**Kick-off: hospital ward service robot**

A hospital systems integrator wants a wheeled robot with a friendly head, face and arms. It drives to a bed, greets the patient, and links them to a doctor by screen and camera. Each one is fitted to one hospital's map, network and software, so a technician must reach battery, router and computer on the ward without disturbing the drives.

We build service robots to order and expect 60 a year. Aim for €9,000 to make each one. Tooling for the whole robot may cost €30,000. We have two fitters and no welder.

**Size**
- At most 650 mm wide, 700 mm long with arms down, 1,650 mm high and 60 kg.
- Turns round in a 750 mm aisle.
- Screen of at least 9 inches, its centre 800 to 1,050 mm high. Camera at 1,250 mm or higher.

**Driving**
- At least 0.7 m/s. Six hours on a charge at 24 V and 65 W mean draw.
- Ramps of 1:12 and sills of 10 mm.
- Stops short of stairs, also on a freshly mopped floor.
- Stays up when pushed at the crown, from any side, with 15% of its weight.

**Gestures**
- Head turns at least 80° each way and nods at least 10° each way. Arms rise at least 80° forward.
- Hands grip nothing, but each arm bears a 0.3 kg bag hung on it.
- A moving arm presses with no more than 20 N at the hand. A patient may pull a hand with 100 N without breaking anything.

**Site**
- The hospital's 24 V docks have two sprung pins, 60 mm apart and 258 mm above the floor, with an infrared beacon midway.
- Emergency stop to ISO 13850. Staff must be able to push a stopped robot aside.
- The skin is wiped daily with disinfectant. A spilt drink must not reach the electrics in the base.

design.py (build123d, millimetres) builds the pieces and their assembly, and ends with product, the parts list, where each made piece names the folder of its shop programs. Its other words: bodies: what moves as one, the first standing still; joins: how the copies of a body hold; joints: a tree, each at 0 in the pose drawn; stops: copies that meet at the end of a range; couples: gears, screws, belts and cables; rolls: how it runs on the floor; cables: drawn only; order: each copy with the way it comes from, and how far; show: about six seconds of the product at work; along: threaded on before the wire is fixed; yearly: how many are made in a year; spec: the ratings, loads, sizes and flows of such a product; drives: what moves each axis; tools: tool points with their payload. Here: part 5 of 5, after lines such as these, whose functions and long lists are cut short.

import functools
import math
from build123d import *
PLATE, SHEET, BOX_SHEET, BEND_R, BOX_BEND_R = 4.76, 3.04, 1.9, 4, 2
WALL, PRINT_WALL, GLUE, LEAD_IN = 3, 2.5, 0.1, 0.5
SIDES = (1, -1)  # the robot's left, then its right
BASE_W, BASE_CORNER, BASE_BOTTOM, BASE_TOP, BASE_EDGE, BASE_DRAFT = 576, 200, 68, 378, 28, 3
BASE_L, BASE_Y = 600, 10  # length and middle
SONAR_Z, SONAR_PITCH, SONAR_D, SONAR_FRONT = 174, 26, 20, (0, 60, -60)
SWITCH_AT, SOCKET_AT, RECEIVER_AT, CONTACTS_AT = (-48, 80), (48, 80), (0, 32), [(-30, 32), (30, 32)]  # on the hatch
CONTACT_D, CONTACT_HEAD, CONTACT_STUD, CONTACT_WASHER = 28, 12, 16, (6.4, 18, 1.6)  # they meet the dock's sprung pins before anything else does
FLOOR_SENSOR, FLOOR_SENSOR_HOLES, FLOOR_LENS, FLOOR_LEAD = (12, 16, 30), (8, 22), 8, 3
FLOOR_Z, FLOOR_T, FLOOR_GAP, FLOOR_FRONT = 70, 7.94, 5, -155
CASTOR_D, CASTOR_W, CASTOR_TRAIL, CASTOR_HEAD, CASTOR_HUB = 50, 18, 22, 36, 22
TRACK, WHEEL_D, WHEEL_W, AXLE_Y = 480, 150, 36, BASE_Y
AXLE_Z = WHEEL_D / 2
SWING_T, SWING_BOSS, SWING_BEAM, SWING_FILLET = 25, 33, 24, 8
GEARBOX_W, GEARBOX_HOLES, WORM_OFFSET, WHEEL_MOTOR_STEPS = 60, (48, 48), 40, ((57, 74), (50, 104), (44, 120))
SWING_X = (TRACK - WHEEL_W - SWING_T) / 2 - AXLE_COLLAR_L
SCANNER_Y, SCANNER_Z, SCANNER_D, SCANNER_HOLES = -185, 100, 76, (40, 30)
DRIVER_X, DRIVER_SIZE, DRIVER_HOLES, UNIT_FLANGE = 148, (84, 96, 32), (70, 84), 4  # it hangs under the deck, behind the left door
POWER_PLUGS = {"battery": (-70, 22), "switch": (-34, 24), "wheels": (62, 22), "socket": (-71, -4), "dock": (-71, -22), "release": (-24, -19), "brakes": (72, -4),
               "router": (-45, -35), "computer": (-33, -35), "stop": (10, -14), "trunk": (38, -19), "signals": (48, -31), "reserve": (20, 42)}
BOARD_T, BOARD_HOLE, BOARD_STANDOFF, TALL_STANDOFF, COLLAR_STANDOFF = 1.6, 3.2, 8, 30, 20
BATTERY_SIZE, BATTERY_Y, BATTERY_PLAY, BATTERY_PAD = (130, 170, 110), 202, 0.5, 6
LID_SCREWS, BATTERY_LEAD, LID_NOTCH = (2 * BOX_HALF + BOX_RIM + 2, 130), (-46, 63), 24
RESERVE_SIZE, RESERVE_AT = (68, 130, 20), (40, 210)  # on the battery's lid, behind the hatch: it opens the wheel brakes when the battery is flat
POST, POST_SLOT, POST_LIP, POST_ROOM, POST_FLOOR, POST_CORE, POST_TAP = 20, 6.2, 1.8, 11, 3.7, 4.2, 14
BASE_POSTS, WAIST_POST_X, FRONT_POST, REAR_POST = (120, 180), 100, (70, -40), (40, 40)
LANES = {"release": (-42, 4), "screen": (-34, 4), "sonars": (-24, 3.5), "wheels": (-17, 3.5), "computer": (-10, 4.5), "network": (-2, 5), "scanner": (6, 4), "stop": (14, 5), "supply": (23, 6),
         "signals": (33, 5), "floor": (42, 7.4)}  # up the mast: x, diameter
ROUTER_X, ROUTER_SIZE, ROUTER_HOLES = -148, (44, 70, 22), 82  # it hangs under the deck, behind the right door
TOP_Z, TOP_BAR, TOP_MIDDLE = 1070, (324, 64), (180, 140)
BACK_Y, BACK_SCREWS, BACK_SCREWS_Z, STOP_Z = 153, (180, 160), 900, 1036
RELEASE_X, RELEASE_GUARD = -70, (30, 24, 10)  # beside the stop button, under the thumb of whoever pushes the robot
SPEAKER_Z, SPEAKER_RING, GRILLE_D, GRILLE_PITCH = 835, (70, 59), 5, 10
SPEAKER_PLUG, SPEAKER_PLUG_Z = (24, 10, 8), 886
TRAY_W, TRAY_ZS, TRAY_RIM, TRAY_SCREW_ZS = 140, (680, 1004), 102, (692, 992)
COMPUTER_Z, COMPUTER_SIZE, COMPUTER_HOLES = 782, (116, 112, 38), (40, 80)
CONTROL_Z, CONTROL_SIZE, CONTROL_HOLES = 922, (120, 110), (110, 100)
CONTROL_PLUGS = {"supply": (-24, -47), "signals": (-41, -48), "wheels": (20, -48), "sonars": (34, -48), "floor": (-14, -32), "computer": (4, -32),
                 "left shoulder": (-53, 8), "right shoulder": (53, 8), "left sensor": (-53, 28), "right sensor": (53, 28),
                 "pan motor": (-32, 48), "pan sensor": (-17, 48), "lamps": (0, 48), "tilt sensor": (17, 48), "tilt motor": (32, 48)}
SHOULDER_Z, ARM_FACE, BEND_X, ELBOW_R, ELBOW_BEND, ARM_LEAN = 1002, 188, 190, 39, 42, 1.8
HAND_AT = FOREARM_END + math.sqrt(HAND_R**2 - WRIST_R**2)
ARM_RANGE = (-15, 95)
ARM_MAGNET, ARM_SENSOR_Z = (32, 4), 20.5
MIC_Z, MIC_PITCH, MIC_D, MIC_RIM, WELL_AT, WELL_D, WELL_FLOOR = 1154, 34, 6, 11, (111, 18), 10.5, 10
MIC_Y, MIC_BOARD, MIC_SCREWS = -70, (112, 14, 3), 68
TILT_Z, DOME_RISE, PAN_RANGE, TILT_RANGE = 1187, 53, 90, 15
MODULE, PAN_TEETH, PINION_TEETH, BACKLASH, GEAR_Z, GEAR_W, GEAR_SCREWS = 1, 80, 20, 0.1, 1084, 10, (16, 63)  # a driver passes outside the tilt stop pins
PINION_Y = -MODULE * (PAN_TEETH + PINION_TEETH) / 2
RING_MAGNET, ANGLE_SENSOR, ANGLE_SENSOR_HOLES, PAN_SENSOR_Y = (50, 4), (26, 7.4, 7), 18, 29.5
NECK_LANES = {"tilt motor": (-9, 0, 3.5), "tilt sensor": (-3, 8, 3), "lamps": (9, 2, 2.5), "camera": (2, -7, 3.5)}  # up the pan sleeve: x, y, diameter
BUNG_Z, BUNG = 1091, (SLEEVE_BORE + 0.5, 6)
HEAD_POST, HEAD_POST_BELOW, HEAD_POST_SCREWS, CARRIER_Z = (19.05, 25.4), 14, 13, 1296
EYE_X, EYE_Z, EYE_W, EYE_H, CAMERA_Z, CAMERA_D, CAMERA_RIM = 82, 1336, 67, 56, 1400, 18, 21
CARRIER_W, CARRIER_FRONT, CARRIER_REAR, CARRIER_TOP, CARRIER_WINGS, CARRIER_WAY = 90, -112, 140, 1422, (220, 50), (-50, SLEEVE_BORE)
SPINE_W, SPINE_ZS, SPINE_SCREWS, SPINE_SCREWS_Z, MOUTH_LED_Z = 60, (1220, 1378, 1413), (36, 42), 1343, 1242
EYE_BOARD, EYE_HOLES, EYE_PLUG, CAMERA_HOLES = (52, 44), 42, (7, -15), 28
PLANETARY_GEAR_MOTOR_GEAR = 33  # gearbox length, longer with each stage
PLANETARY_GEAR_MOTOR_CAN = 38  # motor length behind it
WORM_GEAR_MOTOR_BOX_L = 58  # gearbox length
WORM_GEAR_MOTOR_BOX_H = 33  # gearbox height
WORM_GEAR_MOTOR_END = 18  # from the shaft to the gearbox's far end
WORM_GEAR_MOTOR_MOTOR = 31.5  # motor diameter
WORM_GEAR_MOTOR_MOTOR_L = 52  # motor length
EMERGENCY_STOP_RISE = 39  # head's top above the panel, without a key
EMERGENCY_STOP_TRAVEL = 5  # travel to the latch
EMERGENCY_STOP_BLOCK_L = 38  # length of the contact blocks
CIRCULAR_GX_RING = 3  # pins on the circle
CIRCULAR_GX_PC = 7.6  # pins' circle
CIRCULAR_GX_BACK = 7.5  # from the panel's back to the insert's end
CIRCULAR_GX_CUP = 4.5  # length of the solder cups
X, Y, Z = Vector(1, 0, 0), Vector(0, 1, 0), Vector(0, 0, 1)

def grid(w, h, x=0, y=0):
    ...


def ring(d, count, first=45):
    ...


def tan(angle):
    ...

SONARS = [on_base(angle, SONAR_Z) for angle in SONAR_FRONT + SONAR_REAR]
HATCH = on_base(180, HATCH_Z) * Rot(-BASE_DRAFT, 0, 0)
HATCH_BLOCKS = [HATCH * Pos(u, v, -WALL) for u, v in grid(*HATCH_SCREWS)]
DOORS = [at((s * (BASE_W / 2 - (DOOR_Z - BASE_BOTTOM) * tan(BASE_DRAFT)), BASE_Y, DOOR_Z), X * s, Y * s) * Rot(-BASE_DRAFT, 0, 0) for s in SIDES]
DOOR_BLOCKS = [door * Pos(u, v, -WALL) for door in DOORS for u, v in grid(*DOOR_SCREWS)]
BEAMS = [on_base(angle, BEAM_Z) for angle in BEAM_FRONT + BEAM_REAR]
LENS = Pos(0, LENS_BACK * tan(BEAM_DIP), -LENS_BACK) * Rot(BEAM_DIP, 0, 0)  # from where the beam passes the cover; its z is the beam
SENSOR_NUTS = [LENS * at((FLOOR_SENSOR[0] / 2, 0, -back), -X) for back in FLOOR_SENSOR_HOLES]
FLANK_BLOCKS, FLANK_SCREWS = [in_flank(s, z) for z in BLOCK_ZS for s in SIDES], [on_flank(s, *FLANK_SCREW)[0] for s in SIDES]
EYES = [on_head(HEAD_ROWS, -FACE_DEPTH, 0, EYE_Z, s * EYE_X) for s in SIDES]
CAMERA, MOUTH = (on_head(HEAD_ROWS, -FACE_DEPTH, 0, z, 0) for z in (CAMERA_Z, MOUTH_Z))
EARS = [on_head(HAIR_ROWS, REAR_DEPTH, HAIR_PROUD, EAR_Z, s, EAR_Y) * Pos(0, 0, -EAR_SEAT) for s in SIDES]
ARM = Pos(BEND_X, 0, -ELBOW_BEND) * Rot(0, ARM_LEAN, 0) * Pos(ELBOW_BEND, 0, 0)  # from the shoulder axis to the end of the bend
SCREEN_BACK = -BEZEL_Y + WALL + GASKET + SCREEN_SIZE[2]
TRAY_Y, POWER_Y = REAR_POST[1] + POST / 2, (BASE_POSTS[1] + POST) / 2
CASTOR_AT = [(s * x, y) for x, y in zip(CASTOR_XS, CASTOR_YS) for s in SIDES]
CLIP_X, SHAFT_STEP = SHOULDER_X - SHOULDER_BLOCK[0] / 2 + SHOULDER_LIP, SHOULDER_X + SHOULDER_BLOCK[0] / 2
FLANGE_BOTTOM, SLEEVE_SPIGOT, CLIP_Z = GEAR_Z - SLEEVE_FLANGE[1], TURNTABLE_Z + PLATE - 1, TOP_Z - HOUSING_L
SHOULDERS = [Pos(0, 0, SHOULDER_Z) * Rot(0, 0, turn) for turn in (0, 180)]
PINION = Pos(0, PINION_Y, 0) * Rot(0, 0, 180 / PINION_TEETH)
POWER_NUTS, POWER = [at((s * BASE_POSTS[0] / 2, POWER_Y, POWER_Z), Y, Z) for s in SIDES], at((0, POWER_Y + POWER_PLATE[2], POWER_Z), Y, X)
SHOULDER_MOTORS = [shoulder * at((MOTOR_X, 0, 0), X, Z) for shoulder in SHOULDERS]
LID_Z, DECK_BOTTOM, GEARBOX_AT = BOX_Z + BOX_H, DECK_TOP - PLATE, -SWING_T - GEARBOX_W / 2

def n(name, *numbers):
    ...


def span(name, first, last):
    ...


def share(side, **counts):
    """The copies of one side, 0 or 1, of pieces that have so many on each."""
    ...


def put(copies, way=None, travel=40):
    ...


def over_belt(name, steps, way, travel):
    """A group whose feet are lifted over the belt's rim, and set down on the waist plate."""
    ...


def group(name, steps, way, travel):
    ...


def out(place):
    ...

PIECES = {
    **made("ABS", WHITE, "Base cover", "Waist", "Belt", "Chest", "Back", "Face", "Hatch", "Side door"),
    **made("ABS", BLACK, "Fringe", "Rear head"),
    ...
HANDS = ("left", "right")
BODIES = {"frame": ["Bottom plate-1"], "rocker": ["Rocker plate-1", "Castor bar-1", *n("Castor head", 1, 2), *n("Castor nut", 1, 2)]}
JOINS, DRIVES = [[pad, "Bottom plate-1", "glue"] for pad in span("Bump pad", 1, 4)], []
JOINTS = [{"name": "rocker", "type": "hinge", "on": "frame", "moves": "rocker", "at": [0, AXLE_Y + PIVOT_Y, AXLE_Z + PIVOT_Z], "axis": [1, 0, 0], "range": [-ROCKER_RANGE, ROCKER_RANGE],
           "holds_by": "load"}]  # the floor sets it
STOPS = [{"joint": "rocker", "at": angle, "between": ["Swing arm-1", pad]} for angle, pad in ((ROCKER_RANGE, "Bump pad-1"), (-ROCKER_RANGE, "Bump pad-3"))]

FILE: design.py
for k, (hand, s) in enumerate(zip(HANDS, SIDES)):
    one, two = (lambda name: f"{name}-{k + 1}"), (lambda name: span(name, 2 * k + 1, 2 * k + 2))
    BODIES["rocker"] += share(k, Swing_arm=1, Pivot_bush=2, Axle_bearing_outer=2, Hub_spacer=1, Wheel_motor=1, Gearbox_screw=4, Rocker_screw=2)
    BODIES[f"{hand} wheel"] = share(k, Axle=1, Axle_bearing_inner=2, Axle_spacer=2, Key=2, Wheel_motor_output=1, Wheel_centre=1, Tyre=1, Axle_washer=2, Axle_screw=2)
    BODIES[f"{hand} arm"] = n(f"{hand.title()} shoulder") + share(k, Shoulder_shaft=1, Shoulder_motor_shaft=1, Slip_coupling=1, Slip_coupling_hub=1, Shoulder_bearing_inner=2, Shaft_spacer=1, Shoulder_circlip=1,
                                                                  Shoulder_magnet=1, Gap_ring=1, Arm_hub=1, Arm_screw=1, Tube_set_screw=1, Arm_tube=1, Arm_sleeve=1, Forearm=1, Hand=1, Hand_insert=1, Hand_stud=1)
    JOINS += [[copy, one(host), "press"] for name, host in (("Pivot bush", "Swing arm"), ("Axle bearing outer", "Swing arm"), ("Axle bearing inner", "Axle"),
                                                            ("Shoulder bearing outer", "Shoulder block"), ("Shoulder bearing inner", "Shoulder shaft")) for copy in two(name)]
    JOINS += [[one("Shoulder magnet"), one("Shoulder shaft"), "glue"], [one("Hand insert"), one("Hand"), "press"], [one("Pan housing pin"), "Pan housing-1", "press"],
              [one("Slip coupling hub"), one("Shoulder shaft"), "clamp"], [one("Slip coupling"), one("Shoulder motor shaft"), "clamp"],  # the two hubs slip on each other at 4 N m, but stand in one body
              [one("Eye lens"), "Face-1", "glue"], [one("Pan bearing inner"), "Pan sleeve-1", "press"],
              [one("Tilt bearing inner"), "Tilt shaft-1", "press"], *[[one("Tilt stop pin"), cheek, "press"] for cheek in n("Cheek", 1, 2)],
              [one("Pan stop pin"), "Top plate-1", "press"], [one("Microphone insert"), "Collar-1", "press"]]
    JOINTS += [{"name": f"{hand} wheel", "type": "hinge", "on": "rocker", "moves": f"{hand} wheel", "at": [s * TRACK / 2, AXLE_Y, AXLE_Z], "axis": [1, 0, 0]},
               {"name": f"{hand} shoulder", "type": "hinge", "on": "frame", "moves": f"{hand} arm", "at": [s * ARM_FACE, 0, SHOULDER_Z], "axis": [-1, 0, 0], "range": list(ARM_RANGE)}]
    DRIVES += [{"joint": f"{hand} wheel", "by": [one("Wheel motor"), one("Wheel motor output")], "rated": 4.5, "peak": 9, "speed": 600, "brake": True},
               {"joint": f"{hand} shoulder", "by": [one("Shoulder gearbox"), one("Shoulder motor shaft")], "rated": 4, "peak": 4, "speed": 30, "brake": True}]  # the coupling slips at 4; the worm locks itself in place of a brake
for k, (x, y) in enumerate(CASTOR_AT, 1):
    BODIES |= {f"castor fork {k}": n("Castor fork", k), f"castor wheel {k}": n("Castor wheel", k)}
    JOINTS += [{"name": f"castor swivel {k}", "type": "hinge", "on": "rocker" if y < AXLE_Y else "frame", "moves": f"castor fork {k}", "at": [x, y, FLOOR_Z], "axis": [0, 0, 1]},
               {"name": f"castor wheel {k}", "type": "hinge", "on": f"castor fork {k}", "moves": f"castor wheel {k}", "at": [x, y - CASTOR_TRAIL, CASTOR_D / 2], "axis": [1, 0, 0]}]
BODIES["stop head"] = ["Stop button head-1"]
JOINTS += [{"name": "emergency stop", "type": "slide", "on": "frame", "moves": "stop head", "at": [0, BACK_Y + EMERGENCY_STOP_RISE, STOP_Z], "axis": [0, -1, 0], "range": [0, EMERGENCY_STOP_TRAVEL]}]
BODIES["pinion"] = ["Pinion-1", "Pinion set screw-1", "Pan motor shaft-1"]
BODIES["neck"] = ["Pan sleeve-1", "Pan spacer-1", "Cable bung-1", "Pan circlip-1", "Pan magnet-1", "Pan wheel-1", "Turntable-1", "Pan stop pin-3", "Tilt gearbox-1", "Tilt motor-1", "Tilt motor tags-1", "Tilt sensor-1", *span("Turntable screw", 1, 4), *span("Cheek screw", 1, 4),
                  *span("Tilt motor screw", 1, 6), *[copy for name in ("Pan bearing inner", "Cheek", "Tilt bearing outer", "Tilt stop pin") for copy in n(name, 1, 2)]]
# The head post slips on the tilt shaft when it is forced, and takes the sensor's magnet with it; post and shaft stand in one body
BODIES["head"] = [*[f"{name}-1" for name in ("Face", "Fringe", "Rear head", "Tilt shaft", "Tilt motor shaft", "Tilt magnet", "Tilt set screw", "Friction lining", "Tab washer", "Clutch nut", "Head post", "Head carrier", "Camera", "Face spine",
                                             "Mouth lens", "Mouth lamp", "Camera window", "Rear block", "Magnet arm", "Magnet arm screw", "Carrier doubler", "Seam lip")], "Cable bung-2", *n("Clinch nut", 9, 10), *span("Doubler screw", 1, 4),
                  *[copy for name in ("Tilt bearing inner", "Support washer", "Disc spring", "Carrier screw", "Camera screw", "Eye lens", "Eye board", "Rear head screw", "Ear bun") for copy in n(name, 1, 2)],
                  *span("Face screw", 1, 4), *span("Ear screw", 1, 4), *span("Insert", 9, 16), *span("Board standoff", 9, 12), *span("Board screw", 9, 12)]
JOINTS += [{"name": "head pan", "type": "hinge", "on": "frame", "moves": "neck", "at": [0, 0, TOP_Z], "axis": [0, 0, 1], "range": [-PAN_RANGE, PAN_RANGE]},
           {"name": "pan pinion", "type": "hinge", "on": "frame", "moves": "pinion", "at": [0, PINION_Y, GEAR_Z], "axis": [0, 0, 1]},
           {"name": "head tilt", "type": "hinge", "on": "neck", "moves": "head", "at": [0, 0, TILT_Z], "axis": [1, 0, 0], "range": [-TILT_RANGE, TILT_RANGE]}]
DRIVES += [{"joint": "head pan", "by": ["Pan gearbox-1", "Pan motor shaft-1"], "rated": 2.1, "peak": 4, "speed": 90, "brake": False},
           {"joint": "head tilt", "by": ["Tilt gearbox-1", "Tilt motor shaft-1"], "rated": 3.1, "peak": 3.1, "speed": 60, "brake": True}]  # the clutch slips at 3.1; the worm locks itself in place of a brake
TRUNK_LIPS = [f"{hand.title()} trunk lip-1" for hand in HANDS]
INSERT_HOSTS = span("Shell block", 1, 4) + 2 * TRUNK_LIPS + 4 * ["Face spine-1"] + n("Ear bun", 1, 1, 2, 2) + span("Shell block", 5, 12) + TRUNK_LIPS
JOINS += [[copy, "Base cover-1", "glue"] for copy in span("Shell block", 1, 12) + span("Sensor bracket", 1, 4)] + [[lip, "Chest-1", "glue"] for lip in TRUNK_LIPS]
JOINS += [[f"Insert-{k}", host, "press"] for k, host in enumerate(INSERT_HOSTS, 1)]  # all inserts are knurled and melted in
JOINS += [[copy, f"Sensor bracket-{k + 1}", "press"] for k in range(4) for copy in share(k, Sensor_insert=2)]
JOINS += [[f"Clinch nut-{k}", host, "press"] for k, host in enumerate(4 * ["Tray-1"] + n("Motor bracket", 1, 2, 1, 2) + 2 * ["Head carrier-1"], 1)]
JOINS += [[copy, "Battery box-1", "press"] for copy in span("Lid nut", 1, 4)]
JOINS += [["Cable comb-1", "Deck-1", "glue"], ["Cable comb-2", "Waist plate-1", "glue"], ["Cable bung-1", "Pan sleeve-1", "press"], ["Cable bung-2", "Head carrier-1", "press"]]
JOINS += [[copy, "Base cover-1", "glue"] for copy in span("Ultrasonic sensor", 1, 5)]
JOINS += [[f"{a}-1", f"{b}-1", "glue"] for a, b in (("Fringe", "Face"), ("Face spine", "Face"), ("Seam lip", "Face"), ("Mouth lens", "Face"), ("Camera window", "Face"), ("Mouth lamp", "Face spine"), ("Rear block", "Rear head"),
                                                    ("Hatch pad", "Hatch"), ("Speaker plug", "Back"), ("Battery pad", "Battery box"), ("Reserve battery", "Battery lid"), ("Screen gasket", "Touchscreen"), ("Pan magnet", "Pan sleeve"), ("Tilt magnet", "Magnet arm"))]
JOINS += [["Pan stop pin-3", "Turntable-1", "press"], ["Charge socket insert-1", "Charge socket-1", "crimp"]]  # the socket is sold in one piece


def bearing(name, k, way):
    return put([f"{name} bearing outer-{k}", f"{name} bearing inner-{k}"], way, 40)


def drive_steps(k):
    way, a, b, one = X * SIDES[k], 2 * k + 1, 2 * k + 2, lambda name: n(name, k + 1)
    steps = [put(one("Swing arm")), put(n("Pivot bush", a), X), put(n("Pivot bush", b), -X), bearing("Axle", a, X), put(one("Hub spacer") + n("Axle spacer", a), X), bearing("Axle", b, X),
             put(n("Axle spacer", b), -X), put(one("Axle"), way, 100), put(n("Key", a, b), Z),
             put(one("Wheel motor") + one("Wheel motor output"), -way, 80), put(share(k, Gearbox_screw=4), way, 50), put(one("Wheel centre") + one("Tyre"), way, 50),
             put(n("Axle washer", a), -way), put(n("Axle screw", a), -way), put(n("Axle washer", b), way), put(n("Axle screw", b), way)]
    return [*group(f"{HANDS[k]} drive", steps, way, 180), put(one("Pivot screw"), way, 60)]


def shoulder_steps(k):
    way, a, b, one = X * SIDES[k], 2 * k + 1, 2 * k + 2, lambda name: n(name, k + 1)
    motor = [put(one("Motor bracket")), put(n("Clinch nut", k + 5, k + 7), -Z, 15), put(share(k, Shoulder_gearbox=1, Shoulder_motor=1, Shoulder_motor_tags=1, Shoulder_motor_shaft=1), -way),
             put(share(k, Shoulder_motor_screw=4), way)]
    steps = [put(one("Shoulder block")), bearing("Shoulder", b, way), put(one("Shoulder spacer") + one("Shaft spacer"), way), bearing("Shoulder", a, way),
             put(one("Bearing cap"), way), put(share(k, Bearing_cap_screw=4), way),
             put(one("Shoulder shaft"), way, 70), put(one("Shoulder circlip"), -way), put(one("Shoulder magnet"), way, 50), put(one("Shoulder sensor"), way), put(n("Shoulder sensor screw", a, b), way),
             put(one("Slip coupling") + one("Slip coupling hub"), -way), *group(f"{HANDS[k]} shoulder motor", motor, -way, 30)]
    return [*group(f"{HANDS[k]} shoulder drive", steps, -Z, 100), put(n("Shoulder block screw", k + 1, k + 3) + n("Bracket screw", k + 1, k + 3), Z), put(one("Gap ring"), way, 50)]


def arm_steps(k):
    way, down, one = X * SIDES[k], -out(SHOULDERS[k] * ARM), lambda name: n(name, k + 1)
    hand = [put(one("Hand")), put(one("Hand insert"), -down), put(one("Hand stud"), -down)]
    steps = [put(n(f"{HANDS[k].title()} shoulder")), put(one("Arm hub"), -way, 70), put(one("Arm tube"), down, 90), put(one("Tube set screw"), -way, 50), put(one("Arm sleeve"), down, 420),
             put(one("Forearm"), down, 270), *group(f"{HANDS[k]} hand", hand, down, 40)]
    return [*group(f"{HANDS[k]} arm", steps, way, 50), put(one("Arm screw"), Y, 60)]


def block_steps(k, place):
    return group(f"shell block {k}", [put(n("Shell block", k)), put([f"Insert-{INSERT_HOSTS.index(f'Shell block-{k}') + 1}"], out(place))], -out(place), 30)


def floor_sensor_steps(k):
    side = out(BEAMS[k] * SENSOR_NUTS[0])
    steps = [put(n("Sensor bracket", k + 1)), put(share(k, Sensor_insert=2), side), put(n("Floor sensor", k + 1), side), put(share(k, Floor_sensor_screw=2), side)]
    return group(f"floor sensor {k + 1}", steps, -out(BEAMS[k]), 30)


def trunk_lip_steps(k):
    return group(f"{HANDS[k]} trunk lip", [put([TRUNK_LIPS[k]]), put(n("Insert", 5 + k, 7 + k), Y), put(n("Insert", 25 + k), out(FLANK_SCREWS[k]))], Y, 80)


def castor(k):
    return put(n("Castor head", k) + n("Castor fork", k) + n("Castor wheel", k), -Z)


BACKWARD = out(HATCH)
BODY = [
    put(n("Deck")), put(n("Cable comb") + span("Mast post", 1, 4) + n("Waist post", 1, 2), Z), put(span("Mast screw", 1, 6), -Z),
    put(n("Router") + n("Wheel driver"), -Z), put(n("Router screw", 1, 2) + span("Driver screw", 1, 4), -Z),
    put(span("Base post", 1, 4), -Z), put(span("Deck screw", 1, 4), Z), put(n("Slot nut", 9, 10), -Z, 230),
    put(n("Power plate"), Y), put(n("Power plate screw", 1, 2) + span("Board standoff", 1, 4), Y), put(n("Power board"), Y), put(span("Board screw", 1, 4), Y),
    *group("base cover", [put(n("Base cover")), *[put(n("Ultrasonic sensor", k), -out(place), 25) for k, place in enumerate(SONARS, 1)],
                          *[step for k, place in enumerate(HATCH_BLOCKS + DOOR_BLOCKS, 1) for step in block_steps(k, place)], *[step for k in range(4) for step in floor_sensor_steps(k)]], Z, 1020),
    put(span("Cover screw", 1, 4), Z)]
CHASSIS = [
    put(n("Bottom plate")), castor(3), castor(4), put(n("Castor nut", 3, 4), Z), put(n("Pivot block", 1, 2) + span("Bump pad", 1, 4), -Z), put(span("Pivot block screw", 1, 4), Z),
    *drive_steps(0), *drive_steps(1),
    *group("front castors", [put(n("Rocker plate")), put(n("Castor bar"), Z), castor(1), castor(2), put(n("Castor nut", 1, 2), Z)], Z, 100), put(span("Rocker screw", 1, 4), Z),
    *group("scanner", [put(n("Scanner bracket")), put(n("Laser scanner"), Z), put(span("Scanner screw", 1, 4), -Z)], Z, 80), put(n("Floor screw", 1, 2), Z),
    put(span("Tall standoff", 1, 4), Z), *group("battery box", [put(n("Battery box")), put(span("Lid nut", 1, 4), -Z, 15)], Z, 80),
    put(span("Box screw", 1, 4), Z), put(n("Battery pad"), Z, 130), put(n("Battery lid"), Z), put(span("Lid screw", 1, 4), Z), put(n("Reserve battery"), Z),
    *group("body", BODY, Z, 170), put(span("Base post screw", 1, 4), -Z),  # the leads to motors and scanner are plugged in through the doorways
    put(n("Waist plate"), Z, 490), put(n("Cable comb", 2), Z), put(n("Mast screw", 7, 8), Z), put(n("Waist"), Z, 710), put(n("Belt"), Z, 520), put(span("Belt screw", 1, 4), Z),
    put(n("Slot nut", 1, 2, 5, 6), Z, 400), put(n("Slot nut", 3, 4, 7, 8), Z, 160)]
TILT_CLUTCH = ["Friction lining-1", "Head post-1", "Support washer-1", "Disc spring-1", "Disc spring-2", "Support washer-2", "Tab washer-1", "Clutch nut-1"]
YOKE = [
    put(n("Cheek")), put(["Tilt gearbox-1", "Tilt motor-1", "Tilt motor tags-1", "Tilt motor shaft-1"], X), put(span("Tilt motor screw", 1, 4), -X),
    *group("tilt shaft", [put(n("Tilt shaft")), *[put([copy], -X, 50) for copy in TILT_CLUTCH], bearing("Tilt", 1, X), bearing("Tilt", 2, -X)], -X, 40),  # each bearing is pressed on by its inner ring
    put(n("Tilt set screw"), -Y),
    *group("sensor cheek", [put(n("Cheek", 2)), put(n("Tilt sensor"), -X), put(n("Tilt motor screw", 5, 6), X)], -X, 40), put(n("Tilt stop pin", 1, 2), -X, 70),
    *group("magnet arm", [put(n("Magnet arm")), put(n("Tilt magnet"), X, 15)], -X, 40), put(n("Magnet arm screw"), -X),
    put(n("Turntable"), -Z), put(span("Cheek screw", 1, 4) + n("Pan stop pin", 3), -Z)]
TOP = [
    put(n("Top plate")), put(n("Pan stop pin", 1, 2) + n("Collar standoff", 1, 2), Z),
    *group("pan housing", [put(n("Pan housing")), put(n("Pan housing pin", 1, 2), Z), bearing("Pan", 1, Z)], -Z, 40), put(span("Pan housing screw", 1, 4), Z),
    put(["Pan gearbox-1", "Pan motor-1", "Pan motor shaft-1"], -Z), put(span("Pan motor screw", 1, 4), Z), put(n("Pinion"), Z), put(n("Pinion set screw"), PINION.x_axis.direction, 15),
    put(n("Pan sleeve"), Z, 80), put(n("Pan spacer"), -Z, 50), bearing("Pan", 2, -Z),  # a tube from below backs the upper inner ring, and then presses the lower one on
    put(n("Cable bung"), Z), put(n("Pan circlip"), -Z), put(n("Pan magnet"), -Z), put(n("Pan sensor"), -Z), put(n("Pan sensor screw", 1, 2), -Z), put(n("Pan wheel"), Z),
    *group("yoke", YOKE, Z, 40), put(span("Turntable screw", 1, 4), Z), *shoulder_steps(0), *shoulder_steps(1)]
TRUNK = [
    *group("top", TOP, Z, 110), put(span("Mast screw", 9, 12), Z),
    *over_belt("screen", [put(n("Screen frame")), put(n("Touchscreen"), -Y), put(span("Screen screw", 1, 4), Y), put(n("Screen gasket"), -Y)], -Y, 100), put(n("Slot screw", 1, 3), X), put(n("Slot screw", 2, 4), -X),
    *over_belt("tray", [put(n("Tray")), put(span("Clinch nut", 1, 4), -Y, 15), put(n("Computer"), Y, 110), put(span("Computer screw", 1, 4), -Y), put(span("Board standoff", 5, 8), Y), put(n("Control board"), Y, 100), put(span("Board screw", 5, 8), Y)], Y, 60),
    put(span("Slot screw", 5, 8), Y),
    *group("collar", [put(n("Collar")), put(n("Microphone insert", 1, 2), Y, 15), put(n("Microphone array"), Y, 30), put(n("Microphone screw", 1, 2), Y, 15)], Z, 210), put(n("Collar screw", 1, 2), Z),
    *arm_steps(0), *arm_steps(1)]
CARRIER = [put(n("Head carrier")), put(n("Clinch nut", 9, 10), -Y, 15), put(n("Carrier doubler"), -Z), put(span("Doubler screw", 1, 4) + n("Cable bung", 2), Z),
           put(n("Camera"), -Y), put(n("Camera screw", 1, 2), Y), put(span("Board standoff", 9, 12), -Y), put(n("Eye board", 1, 2), -Y), put(span("Board screw", 9, 12), -Y)]
HEAD = [
    *group("face", [put(n("Face")), put(n("Fringe"), Vector(0, -0.8, 0.6), 120), *group("spine", [put(n("Face spine")), put(span("Insert", 9, 12) + n("Mouth lamp"), Y)], Y, 150),
                    *[put(n("Eye lens", k), out(eye), 20) for k, eye in enumerate(EYES, 1)], put(n("Mouth lens"), out(MOUTH), 20), put(n("Camera window"), out(CAMERA), 20),
                    put(n("Seam lip"), Y), *group("carrier", CARRIER, Y, 130), put(span("Face screw", 1, 4), Y, 200)], Z, 160),
    put(n("Carrier screw", 1, 2), Z),
    *group("rear head", [put(n("Rear head")), put(n("Rear block"), -Y, 200),
                         *[step for k, ear in enumerate(EARS) for step in (*group(f"{HANDS[k]} ear", [put(n("Ear bun", k + 1)), put(n("Insert", 13 + 2 * k, 14 + 2 * k), -out(ear))], out(ear), 30),
                                                                           put(share(k, Ear_screw=2), -out(ear)))]], Y, 200),
    put(n("Rear head screw", 1, 2), Y)]
CLOSING = [  # doors, hatch, back and chest come off with all else in place
    *group("chest", [put(n("Chest")), *trunk_lip_steps(0), *trunk_lip_steps(1)], -Y, 180), put(span("Chest screw", 1, 4), Y),
    *group("back", [put(n("Back")), put(n("Speaker ring"), -Y), put(["Loudspeaker-1", "Loudspeaker magnet-1", "Loudspeaker cone-1", "Loudspeaker terminals-1"], -Y),
                    put(span("Speaker screw", 1, 4), Y), put(span("Speaker nut", 1, 4), -Y), put(n("Speaker plug"), -Y), put(["Stop button-1", "Stop button head-1"], Y), put(n("Stop button nut"), -Y), put(n("Stop contacts"), -Y),
                    put(n("Brake release switch"), Y, 50), put(n("Brake release switch nut"), -Y, 50)], Y, 180),
    put(span("Back screw", 1, 4), Y), *[put(n("Back screw", k), out(place)) for k, place in enumerate(FLANK_SCREWS, 5)],
    *[step for k, door in enumerate(DOORS) for step in (put(n("Side door", k + 1), out(door)), put(share(k, Door_screw=4), out(door)))],
    put(n("Battery"), Y, 220),
    *group("hatch", [put(n("Hatch")), put(["Charge socket-1", "Charge socket insert-1", "Charge socket pins-1"], -BACKWARD),
                     put(["Main switch-1", "Dock receiver-1", "Charge socket nut-1", *n("Dock contact", 1, 2)], BACKWARD, 50),
                     put(["Main switch nut-1", "Dock receiver nut-1", *n("Contact washer", 1, 2), "Hatch pad-1"], -BACKWARD, 50), put(n("Contact nut", 1, 2), -BACKWARD)], BACKWARD, 60),
    put(span("Hatch screw", 1, 4), BACKWARD)]


# ================================================================ Cables
def cable(d, colour, *corners):
    """A cable along corners, each rounded to 3.5 diameters; a body's name carries the corners after it."""
    body, points = "frame", []
    for corner in corners:
        if isinstance(corner, str):
            body = corner
        else:
            points.append((body, Vector(corner)))
    ways = [(b - a).normalized() for (_, a), (_, b) in zip(points, points[1:])]
    through = [(*points[0], ways[0])]
    for (body, corner), before, after in zip(points[1:], ways, ways[1:]):
        reach = 3.5 * d * tan(before.get_angle(after) / 2)
        through += [(body, corner - before * reach, before), (body, corner + after * reach, after)][:1 + (reach > 0.01)]
    through.append((*points[-1], ways[-1]))
    return {"d": d, "finish": f"{colour} rubber", "through": [[body, list(point), list(way)] for body, point, way in through]}


def from_power(plug, y, shift=0):
    """Out of a plug of the power board, toward the hatch."""
    end = (POWER * Pos(*POWER_PLUGS[plug], BOARD_STANDOFF + BOARD_T)).position + X * shift
    return [end, Vector(end.X, y, end.Z)]


def to_riser(plug, lane, shift=0, drop=0):
    """From a plug of the power board, over the board to a lane of the riser in the mast."""
    end, out = from_power(plug, 150, shift)
    return [end, out, (out.X, out.Y, RISER_FOOT - drop), (LANE[lane], 0, RISER_FOOT - drop)]


def from_control(plug, y):
    """Out of a plug of the control board, toward the back."""
    u, v = CONTROL_PLUGS[plug]
    return [(-u, CONTROL_FACE, CONTROL_Z + v), (-u, y, CONTROL_Z + v)]


def riser(lane, colour, *corners):
    return cable(LANES[lane][1], colour, *corners)


def under_tray(lane, y):
    """The outer lanes go round the rear post."""
    x = LANE[lane]
    wide = x + math.copysign(25, x)
    return [(x, 0, RISER_TOP), (x, y, RISER_TOP)] if -REAR_POST[0] < x < REAR_POST[0] - POST / 2 else [(x, 0, RISER_TOP), (wide, 15, RISER_TOP), (wide, y, RISER_TOP)]


def to_computer(lane):
    return [*under_tray(lane, PORT_Y), (LANE[lane], PORT_Y, LOW_PORT)]


def to_control(lane):
    """From the riser, up behind the computer to the lane's plug on the control board."""
    end, out = from_control(lane, BEHIND)
    *under, corner = under_tray(lane, BEHIND)
    return [*under, corner, (corner[0], BEHIND, TRAY_ZS[0]), (end[0], BEHIND, COMPUTER_Z), out, end]


def up_neck(lane, low, high, turn):
    """Up the pan sleeve, where it twists, and through the bung; then out between the cheeks."""
    x, y, d = NECK_LANES[lane]
    return [(x, y, low), "neck", (x, y, BUNG_Z - 2), (x, y, high), (x, turn, high)]


def into_head(lane, high):
    """Up through the head carrier's bung."""
    x, y, d = NECK_LANES[lane]
    return ["head", (x, CARRIER_WAY[0] + y, CARRIER_Z - 20), (x, CARRIER_WAY[0] + y, high)]


def on_sonar(k, side):
    """Up from a sensor's housing."""
    return [(SONARS[k] * Pos(side * 12, v, -11)).position for v in (SONAR_D / 2 + 2, 45)]


def floor_lead(k, u, v):
    """From a floor sensor to its own pins on the control board; in the mast the four lie side by side, u and v off their lane's middle."""
    end, back = ((BEAMS[k] * LENS * Pos(0, 0, -FLOOR_SENSOR[2] - more)).position for more in (0, 25))
    side, x, (plug, out) = math.copysign(1, end.X), LANE["floor"] + u, from_control("floor", BEHIND - 7)
    way = [(x, -110, 320)] if end.Y < 0 else [(side * 105, 110, 200), (side * 105, 30, 270), (x, 30, 320)]
    top, wide, corner = [Vector(p) + Vector(u, v, -2 * u - v - 8) for p in under_tray("floor", out[1])]
    return cable(FLOOR_LEAD, "grey", end, back, *way, (x, v, 320), top, wide, corner, (corner.X, corner.Y, TRAY_ZS[0]), (out[0] + u, corner.Y, COMPUTER_Z), Vector(out) + Vector(u, v, v), Vector(plug) + Vector(u, 0, v))


def under_deck(x, y, z):
    """Up into a plug of the wheel driver or the router."""
    return [(x, y, z), (x, y, DECK_BOTTOM - (DRIVER_SIZE if x > 0 else ROUTER_SIZE)[2])]

def service_loop(xs, ys, low):
    """Up, down and up again behind the tray: 370 to spare, so that the back comes off and is laid aside with its leads plugged in."""
    return [(xs[0], ys[0], low + 185), (xs[1], ys[1], low + 185), (xs[1], ys[1], low), (xs[2], ys[2], low), (xs[2], ys[2], low + 185)]


RISER_FOOT, RISER_TOP, BEHIND, LANE = 357, 645, 102, {name: x for name, (x, d) in LANES.items()}
CONTROL_FACE, PORT_Y, MOTOR_LEAD_X = TRAY_Y + SHEET + BOARD_STANDOFF + BOARD_T, 70, SWING_X + SWING_T / 2 + GEARBOX_AT
LOW_PORT, HIGH_PORT, MOTOR_TOP = COMPUTER_Z - COMPUTER_SIZE[1] / 2, COMPUTER_Z + COMPUTER_SIZE[1] / 2, AXLE_Z + SWING_BOSS + WHEEL_MOTOR_STEPS[-1][1]
PLUG_Y, EYE_FACE, EYE_PLUG_Z = BACK_Y - WALL - SPEAKER_PLUG[2] / 2, CARRIER_FRONT - BOARD_STANDOFF - BOARD_T, EYE_Z + EYE_PLUG[1]
SWITCH_END, RECEIVER_END = ((HATCH * Pos(*place, WALL - depth)).position for place, depth in ((SWITCH_AT, 36), (RECEIVER_AT, 18)))
SHOULDER_TAGS = (SHOULDER_MOTORS[0] * Pos(WORM_GEAR_MOTOR_END - WORM_GEAR_MOTOR_BOX_L - WORM_GEAR_MOTOR_MOTOR_L - 8, -WORM_GEAR_MOTOR_MOTOR * 0.33, -WORM_GEAR_MOTOR_BOX_H / 2)).position
CUPS = [(HATCH * Pos(*SOCKET_AT) * Pos(u, v, -CIRCULAR_GX_BACK - CIRCULAR_GX_CUP)).position for u, v in ring(CIRCULAR_GX_PC, CIRCULAR_GX_RING, 30)]


def to_eye(x, z):
    """Round the foot of an eye board, and into its plug."""
    return [(x, EYE_FACE - 12, z), (x, EYE_FACE - 12, EYE_PLUG_Z), (x, EYE_FACE, EYE_PLUG_Z)]


# Rails
#   FUSED the 24 V battery through a 20 A fuse. Socket and dock contacts charge it at 4 A, each through a 7 A fuse and a diode of its own, so that neither makes the other live
#   MAIN  FUSED through the main switch
#   +24V  MAIN through a 3 A fuse: both converters and the stop loops, 1.5 A
#   VMOT  MAIN through two 30 A relays in series: 18 A with every motor stalled, 5.5 A of them up the mast behind a 7 A fuse. The first closes together with a precharge relay and its
#         22 ohm PTC, which charge the capacitors with 1 A; the second then bridges them. The second stop loop feeds both the second and the precharge relay, so either loop alone
#         cuts VMOT. Without VMOT the wheel brakes close, and the worms hold arms and head
#   RELEASE  FUSED or the reserve battery, each through a diode, then a 3 A fuse and the guarded button on the back: while it is held the wheel brakes are open, 0.8 A, and its lamp is lit;
#         let go, they close. FUSED charges the reserve battery through a diode and 47 ohm
#   +12V  3 A converter on the power board: computer 15 W, touchscreen 6 W, router 3 W
#   +5V   3 A converter on the control board: controller, sensors, lamps. The computer's USB feeds scanner, camera and microphones
# Drives and inputs
#   wheel motors (6.2 A peak each), their brakes and encoders: the wheel driver on VMOT, one 7 mm cable to each; the controller's hardware serial port; enable and release in a 4 mm cable
#   shoulder, pan and tilt motors (1.5 A stalled): a DRV8871 each on VMOT, 3.5 mm cables; their four angle sensors: analogue inputs, 3 mm cables
#   ultrasonic sensors and dock receiver: one I2C chain from the control board, 3.5 mm
#   floor sensors: a 3 mm lead of three cores and a pulled-down interrupt pin each. Floor is a pulse of the right width every 4 ms; a drop, a dead sensor, a broken or shorted core or a loose plug stops the wheels
#   eyes and mouth: the control board's lamp output; loudspeaker: the computer's amplifier
#   stop button: each contact feeds one loop of relay coils, and the second also the wheel driver's enable, a 5 mm cable. The controller switches the coils' other ends and reads both loops:
#         after a stop it leaves them off until it is reset on the screen, and it finds a welded relay by VMOT
#   both charging inlets and the release button: controller inputs that bar driving, in the 5 mm signal cable
CABLES = [  # each run is one sheath with all its cores, and its plugs are not drawn
    cable(6, "red", lead := (BATTERY_LEAD[0], BATTERY_Y + BATTERY_LEAD[1], LID_Z - BATTERY_PLAY), (*lead[:2], 268), *from_power("battery", 170)[::-1]),
    cable(6, "red", SWITCH_END, SWITCH_END - Y * 35, (160, 230, SWITCH_END.Z), (160, 178, 266), *from_power("switch", 178)[::-1]),  # its loop lets the hatch be laid aside
    cable(2.5, "red", *from_power("reserve", 126), *[(POWER_PLUGS["reserve"][0], RESERVE_AT[1] - RESERVE_SIZE[1] / 2 - gap, LID_Z + BOX_SHEET + RESERVE_SIZE[2] / 2) for gap in (7, 0)]),
    cable(4, "red", CUPS[0], CUPS[0] - Y * 43, (-160, 235, 294), (-160, 185, 294), *from_power("socket", 185)[::-1]),
    *[cable(2.5, colour, end := (HATCH * Pos(u, v, WALL - CONTACT_STUD)).position, (end.X, y, end.Z), (end.X, y, 285), (-135 + 5 * s, y - 20, 320), (-135 + 5 * s, 170 + 3 * s, 320),
            *from_power("dock", 170 + 3 * s, 2.5 * s)[::-1]) for (u, v), s, y, colour in zip(CONTACTS_AT, SIDES, (220, 232), ("red", "black"))],
    cable(6, "red", *from_power("wheels", 160), (120, 160, 268), *under_deck(120, 25, 268)),
    cable(4, "orange", *from_power("brakes", 150), (135, 150, 294), *under_deck(135, 25, 294)),
    *[cable(7, "black", *under_deck(x, -22, z)[::-1], (s * 215, -22, z), "rocker", (s * MOTOR_LEAD_X, AXLE_Y + WORM_OFFSET, z), (s * MOTOR_LEAD_X, AXLE_Y + WORM_OFFSET, MOTOR_TOP))
      for s, x, z in zip(SIDES, (140, 120), (280, 290))],
    riser("signals", "grey", *to_riser("signals", "signals"), *to_control("signals")),
    *[floor_lead(k, u, v) for k, (u, v) in enumerate(grid(FLOOR_LEAD, -FLOOR_LEAD))],
    riser("supply", "red", *to_riser("trunk", "supply"), *to_control("supply")),
    riser("stop", "yellow", *to_riser("stop", "stop"), *under_tray("stop", BEHIND + 6), *service_loop((LANE["stop"], 52, 92), (BEHIND + 6, 112, 100), 715), (7, 115, 975), (7, 115, STOP_Z - EMERGENCY_STOP_BLOCK_L / 2)),
    riser("release", "orange", *to_riser("release", "release", drop=8), *under_tray("release", BEHIND), (-67, BEHIND, 680), (-52, 112, 730), *service_loop((-52, -82, -112), (112, 112, 98), 730),
          (-112, 98, STOP_Z), (RELEASE_X, 98, STOP_Z), (RELEASE_X, BACK_Y - 36, STOP_Z)),
    riser("computer", "black", *to_riser("computer", "computer", 2.5), *to_computer("computer")),
    riser("screen", "black", *to_riser("computer", "screen", -2.5), *[(LANE["screen"], y, z) for y, z in ((0, 700), (-100, 760), (-100, 820), (SCREEN_BACK, 820))]),
    cable(3, "black", *from_power("router", 150), (ROUTER_X, 150, 325), *under_deck(ROUTER_X, 20, 325)),
    riser("network", "blue", *under_deck(ROUTER_X, -12, 315)[::-1], (LANE["network"], -12, 315), (LANE["network"], 0, 345), *to_computer("network")),
    riser("scanner", "black", *[(LANE["scanner"], y, z) for y, z in ((SCANNER_Y + SCANNER_D / 2 - 0.3, SCANNER_Z + 10), (0, SCANNER_Z + 10))], *to_computer("scanner")),
    riser("wheels", "grey", *under_deck(120, 10, 305)[::-1], (LANE["wheels"], 10, 305), (LANE["wheels"], 0, 335), *to_control("wheels")),
    riser("sonars", "grey", *on_sonar(2, -1), (-170, -30, 245), (LANE["sonars"], 0, 245), *to_control("sonars")),
    cable(3.5, "grey", *on_sonar(2, 1), (-150, -245, 219), *on_sonar(0, -1)[::-1]),
    cable(3.5, "grey", *on_sonar(0, 1), (150, -245, 219), *on_sonar(1, -1)[::-1]),
    cable(3.5, "grey", *on_sonar(1, 1), (235, -110, 350), (235, 130, 350), *on_sonar(3, -1)[::-1]),
    cable(3.5, "grey", *on_sonar(3, 1), (110, 255, 358), (-110, 255, 358), *on_sonar(4, -1)[::-1]),
    cable(3.5, "grey", *on_sonar(4, 1), (-200, 200, 248), (-100, 195, 248), (0, 225, 248), RECEIVER_END - Y * 25, RECEIVER_END),
    cable(6, "black", (-20, PORT_Y, LOW_PORT), (-20, PORT_Y, 668), (-17, -100, 668), (-17, -100, 820), (-17, SCREEN_BACK, 820)),
    cable(3.5, "black", (18, PORT_Y, LOW_PORT), (18, PORT_Y, 668), (18, 20, 668), (25, -76, 700), (25, -76, 1115), (25, MIC_Y + 1.5, 1135), (25, MIC_Y + 1.5, MIC_Z - MIC_BOARD[1] / 2)),
    cable(4, "blue", (-CONTROL_PLUGS["computer"][0], 80, HIGH_PORT), *from_control("computer", 80)[::-1]),
    cable(3, "black", (-12, 80, HIGH_PORT), (-12, 80, 860), (-43, 88, 860), (-43, 116, 845), (-43, 120, 705), (40, 120, 705), (44, 124, SPEAKER_PLUG_Z), (30, PLUG_Y, SPEAKER_PLUG_Z), (SPEAKER_PLUG[0] / 2, PLUG_Y, SPEAKER_PLUG_Z)),  # 450 to spare
    *[cable(1.6, colour, (-SPEAKER_PLUG[0] / 2, PLUG_Y, z), (-22, PLUG_Y, z), (-22, 125, z), (s * 3, 125, z), (s * 3, 125, SPEAKER_Z + 29.5))
      for s, z, colour in zip(SIDES, (SPEAKER_PLUG_Z + 1.5, SPEAKER_PLUG_Z - 1.5), ("red", "black"))],
    *[cable(3.5, "black", *from_control(f"{hand} shoulder", 85), (s * 90, 85, 930), (s * 90, 55, 875), *[(s * SHOULDER_TAGS.X, SHOULDER_TAGS.Y, z) for z in (875, SHOULDER_TAGS.Z)]) for hand, s in zip(HANDS, SIDES)],
    *[cable(3, "grey", *from_control(f"{hand} sensor", 85), (s * 120, 85, 950), *[(s * x, y, SHOULDER_Z + ARM_SENSOR_Z) for x, y in ((120, 55), (SHAFT_STEP + 3, 45), (SHAFT_STEP + 3, ANGLE_SENSOR[0] / 2))])
      for hand, s in zip(HANDS, SIDES)],
    cable(3.5, "black", *from_control("pan motor", 85), (32, 85, 1010), (16, 38, 1010), (14, 20, 965), (5, PINION_Y, 965), (5, PINION_Y, TOP_Z - PLANETARY_GEAR_MOTOR_GEAR - PLANETARY_GEAR_MOTOR_CAN)),
    cable(3, "grey", *from_control("pan sensor", 80), (17, 80, CLIP_Z - 3.5), (0, 55, CLIP_Z - 3.5), (0, PAN_SENSOR_Y + ANGLE_SENSOR[1] / 2, CLIP_Z - 3.5)),
    cable(3.5, "black", *from_control("tilt motor", 85), (-32, 85, 1009), *up_neck("tilt motor", 1009, 1120, 36), (50, 36, 1120), (50, 36, TILT_Z + 97), (47, 10.6, TILT_Z + 97)),
    cable(3, "grey", *from_control("tilt sensor", 78), (-17, 78, 1015), *up_neck("tilt sensor", 1015, 1140, 36), (-33.5, 36, 1140), (-33.5, 10, 1140), (-33.5, 10, TILT_Z - 18)),
    cable(2.5, "white", *from_control("lamps", 78), (0, 78, 1018), *up_neck("lamps", 1018, 1140, -48), *into_head("lamps", 1320), (65, -60, 1320), (EYE_X + EYE_PLUG[0], -90, 1290), *to_eye(EYE_X + EYE_PLUG[0], 1290)),
    cable(2.5, "white", "head", *to_eye(EYE_X - EYE_PLUG[0], 1300)[::-1], (45, -105, 1288), (-45, -105, 1288), *to_eye(EYE_PLUG[0] - EYE_X, 1300)),
    *[cable(1.2, colour, "head", *to_eye(x := s * 2.5 - EYE_X - EYE_PLUG[0], 1290)[::-1], (x, -95 - 2 * s, 1280), (-s, -97 - 2 * s, MOUTH_LED_Z), (-s, CARRIER_FRONT + 5, MOUTH_LED_Z)) for s, colour in zip((-1, 1), ("red", "black"))],
    cable(3.5, "black", (8, 80, HIGH_PORT), (8, 80, 1010), *up_neck("camera", 1010, 1140, -48), *into_head("camera", CAMERA_Z), (0, CARRIER_FRONT, CAMERA_Z)),
]

product = {
    "name": "Hospital ward service robot",
    "yearly": 60,
    "pieces": PIECES,
    "bodies": BODIES,
    "joins": JOINS,
    "joints": JOINTS,
    "stops": STOPS,
    "couples": [{"follows": "pan pinion", "drive": "head pan", "ratio": -PAN_TEETH / PINION_TEETH, "between": ["Pinion-1", "Pan wheel-1"]}],
    "drives": DRIVES,
    "tools": [{"on": f"Hand-{k}", "at": list((shoulder * ARM * Pos(0, 0, -HAND_AT)).position), "payload_kg": 0.3} for k, shoulder in enumerate(SHOULDERS, 1)],
    "rolls": {"along": [0, -1, 0], "wheels": [[f"{hand} wheel", f"Tyre-{k}"] for k, hand in enumerate(HANDS, 1)] + [[f"castor wheel {k}", f"Castor wheel-{k}"] for k in range(1, 5)]},
    "cables": CABLES,
    "order": CHASSIS + TRUNK + HEAD + CLOSING,
    "show": [{"move": {"roll": 500}, "seconds": 1.5},
             {"move": {"head pan": 50, "left shoulder": 85}, "seconds": 1.2},
             {"move": {"head pan": -50, "left shoulder": 30, "right shoulder": 85}, "seconds": 1.5},
             {"move": {"head pan": 0, "head tilt": TILT_RANGE, "left shoulder": 60, "right shoulder": 60}, "seconds": 1},
             {"move": {"head tilt": -8, "left shoulder": 0, "right shoulder": 0}, "seconds": 1.2},
             {"move": {"head tilt": 0, "roll": 0}, "seconds": 1.2}],
    "spec": {"size": [BASE_W + 2 * WALL, BASE_L, 1500], "grams": 50000, "volts": 24, "watts": 65, "run_hours": 6},
}
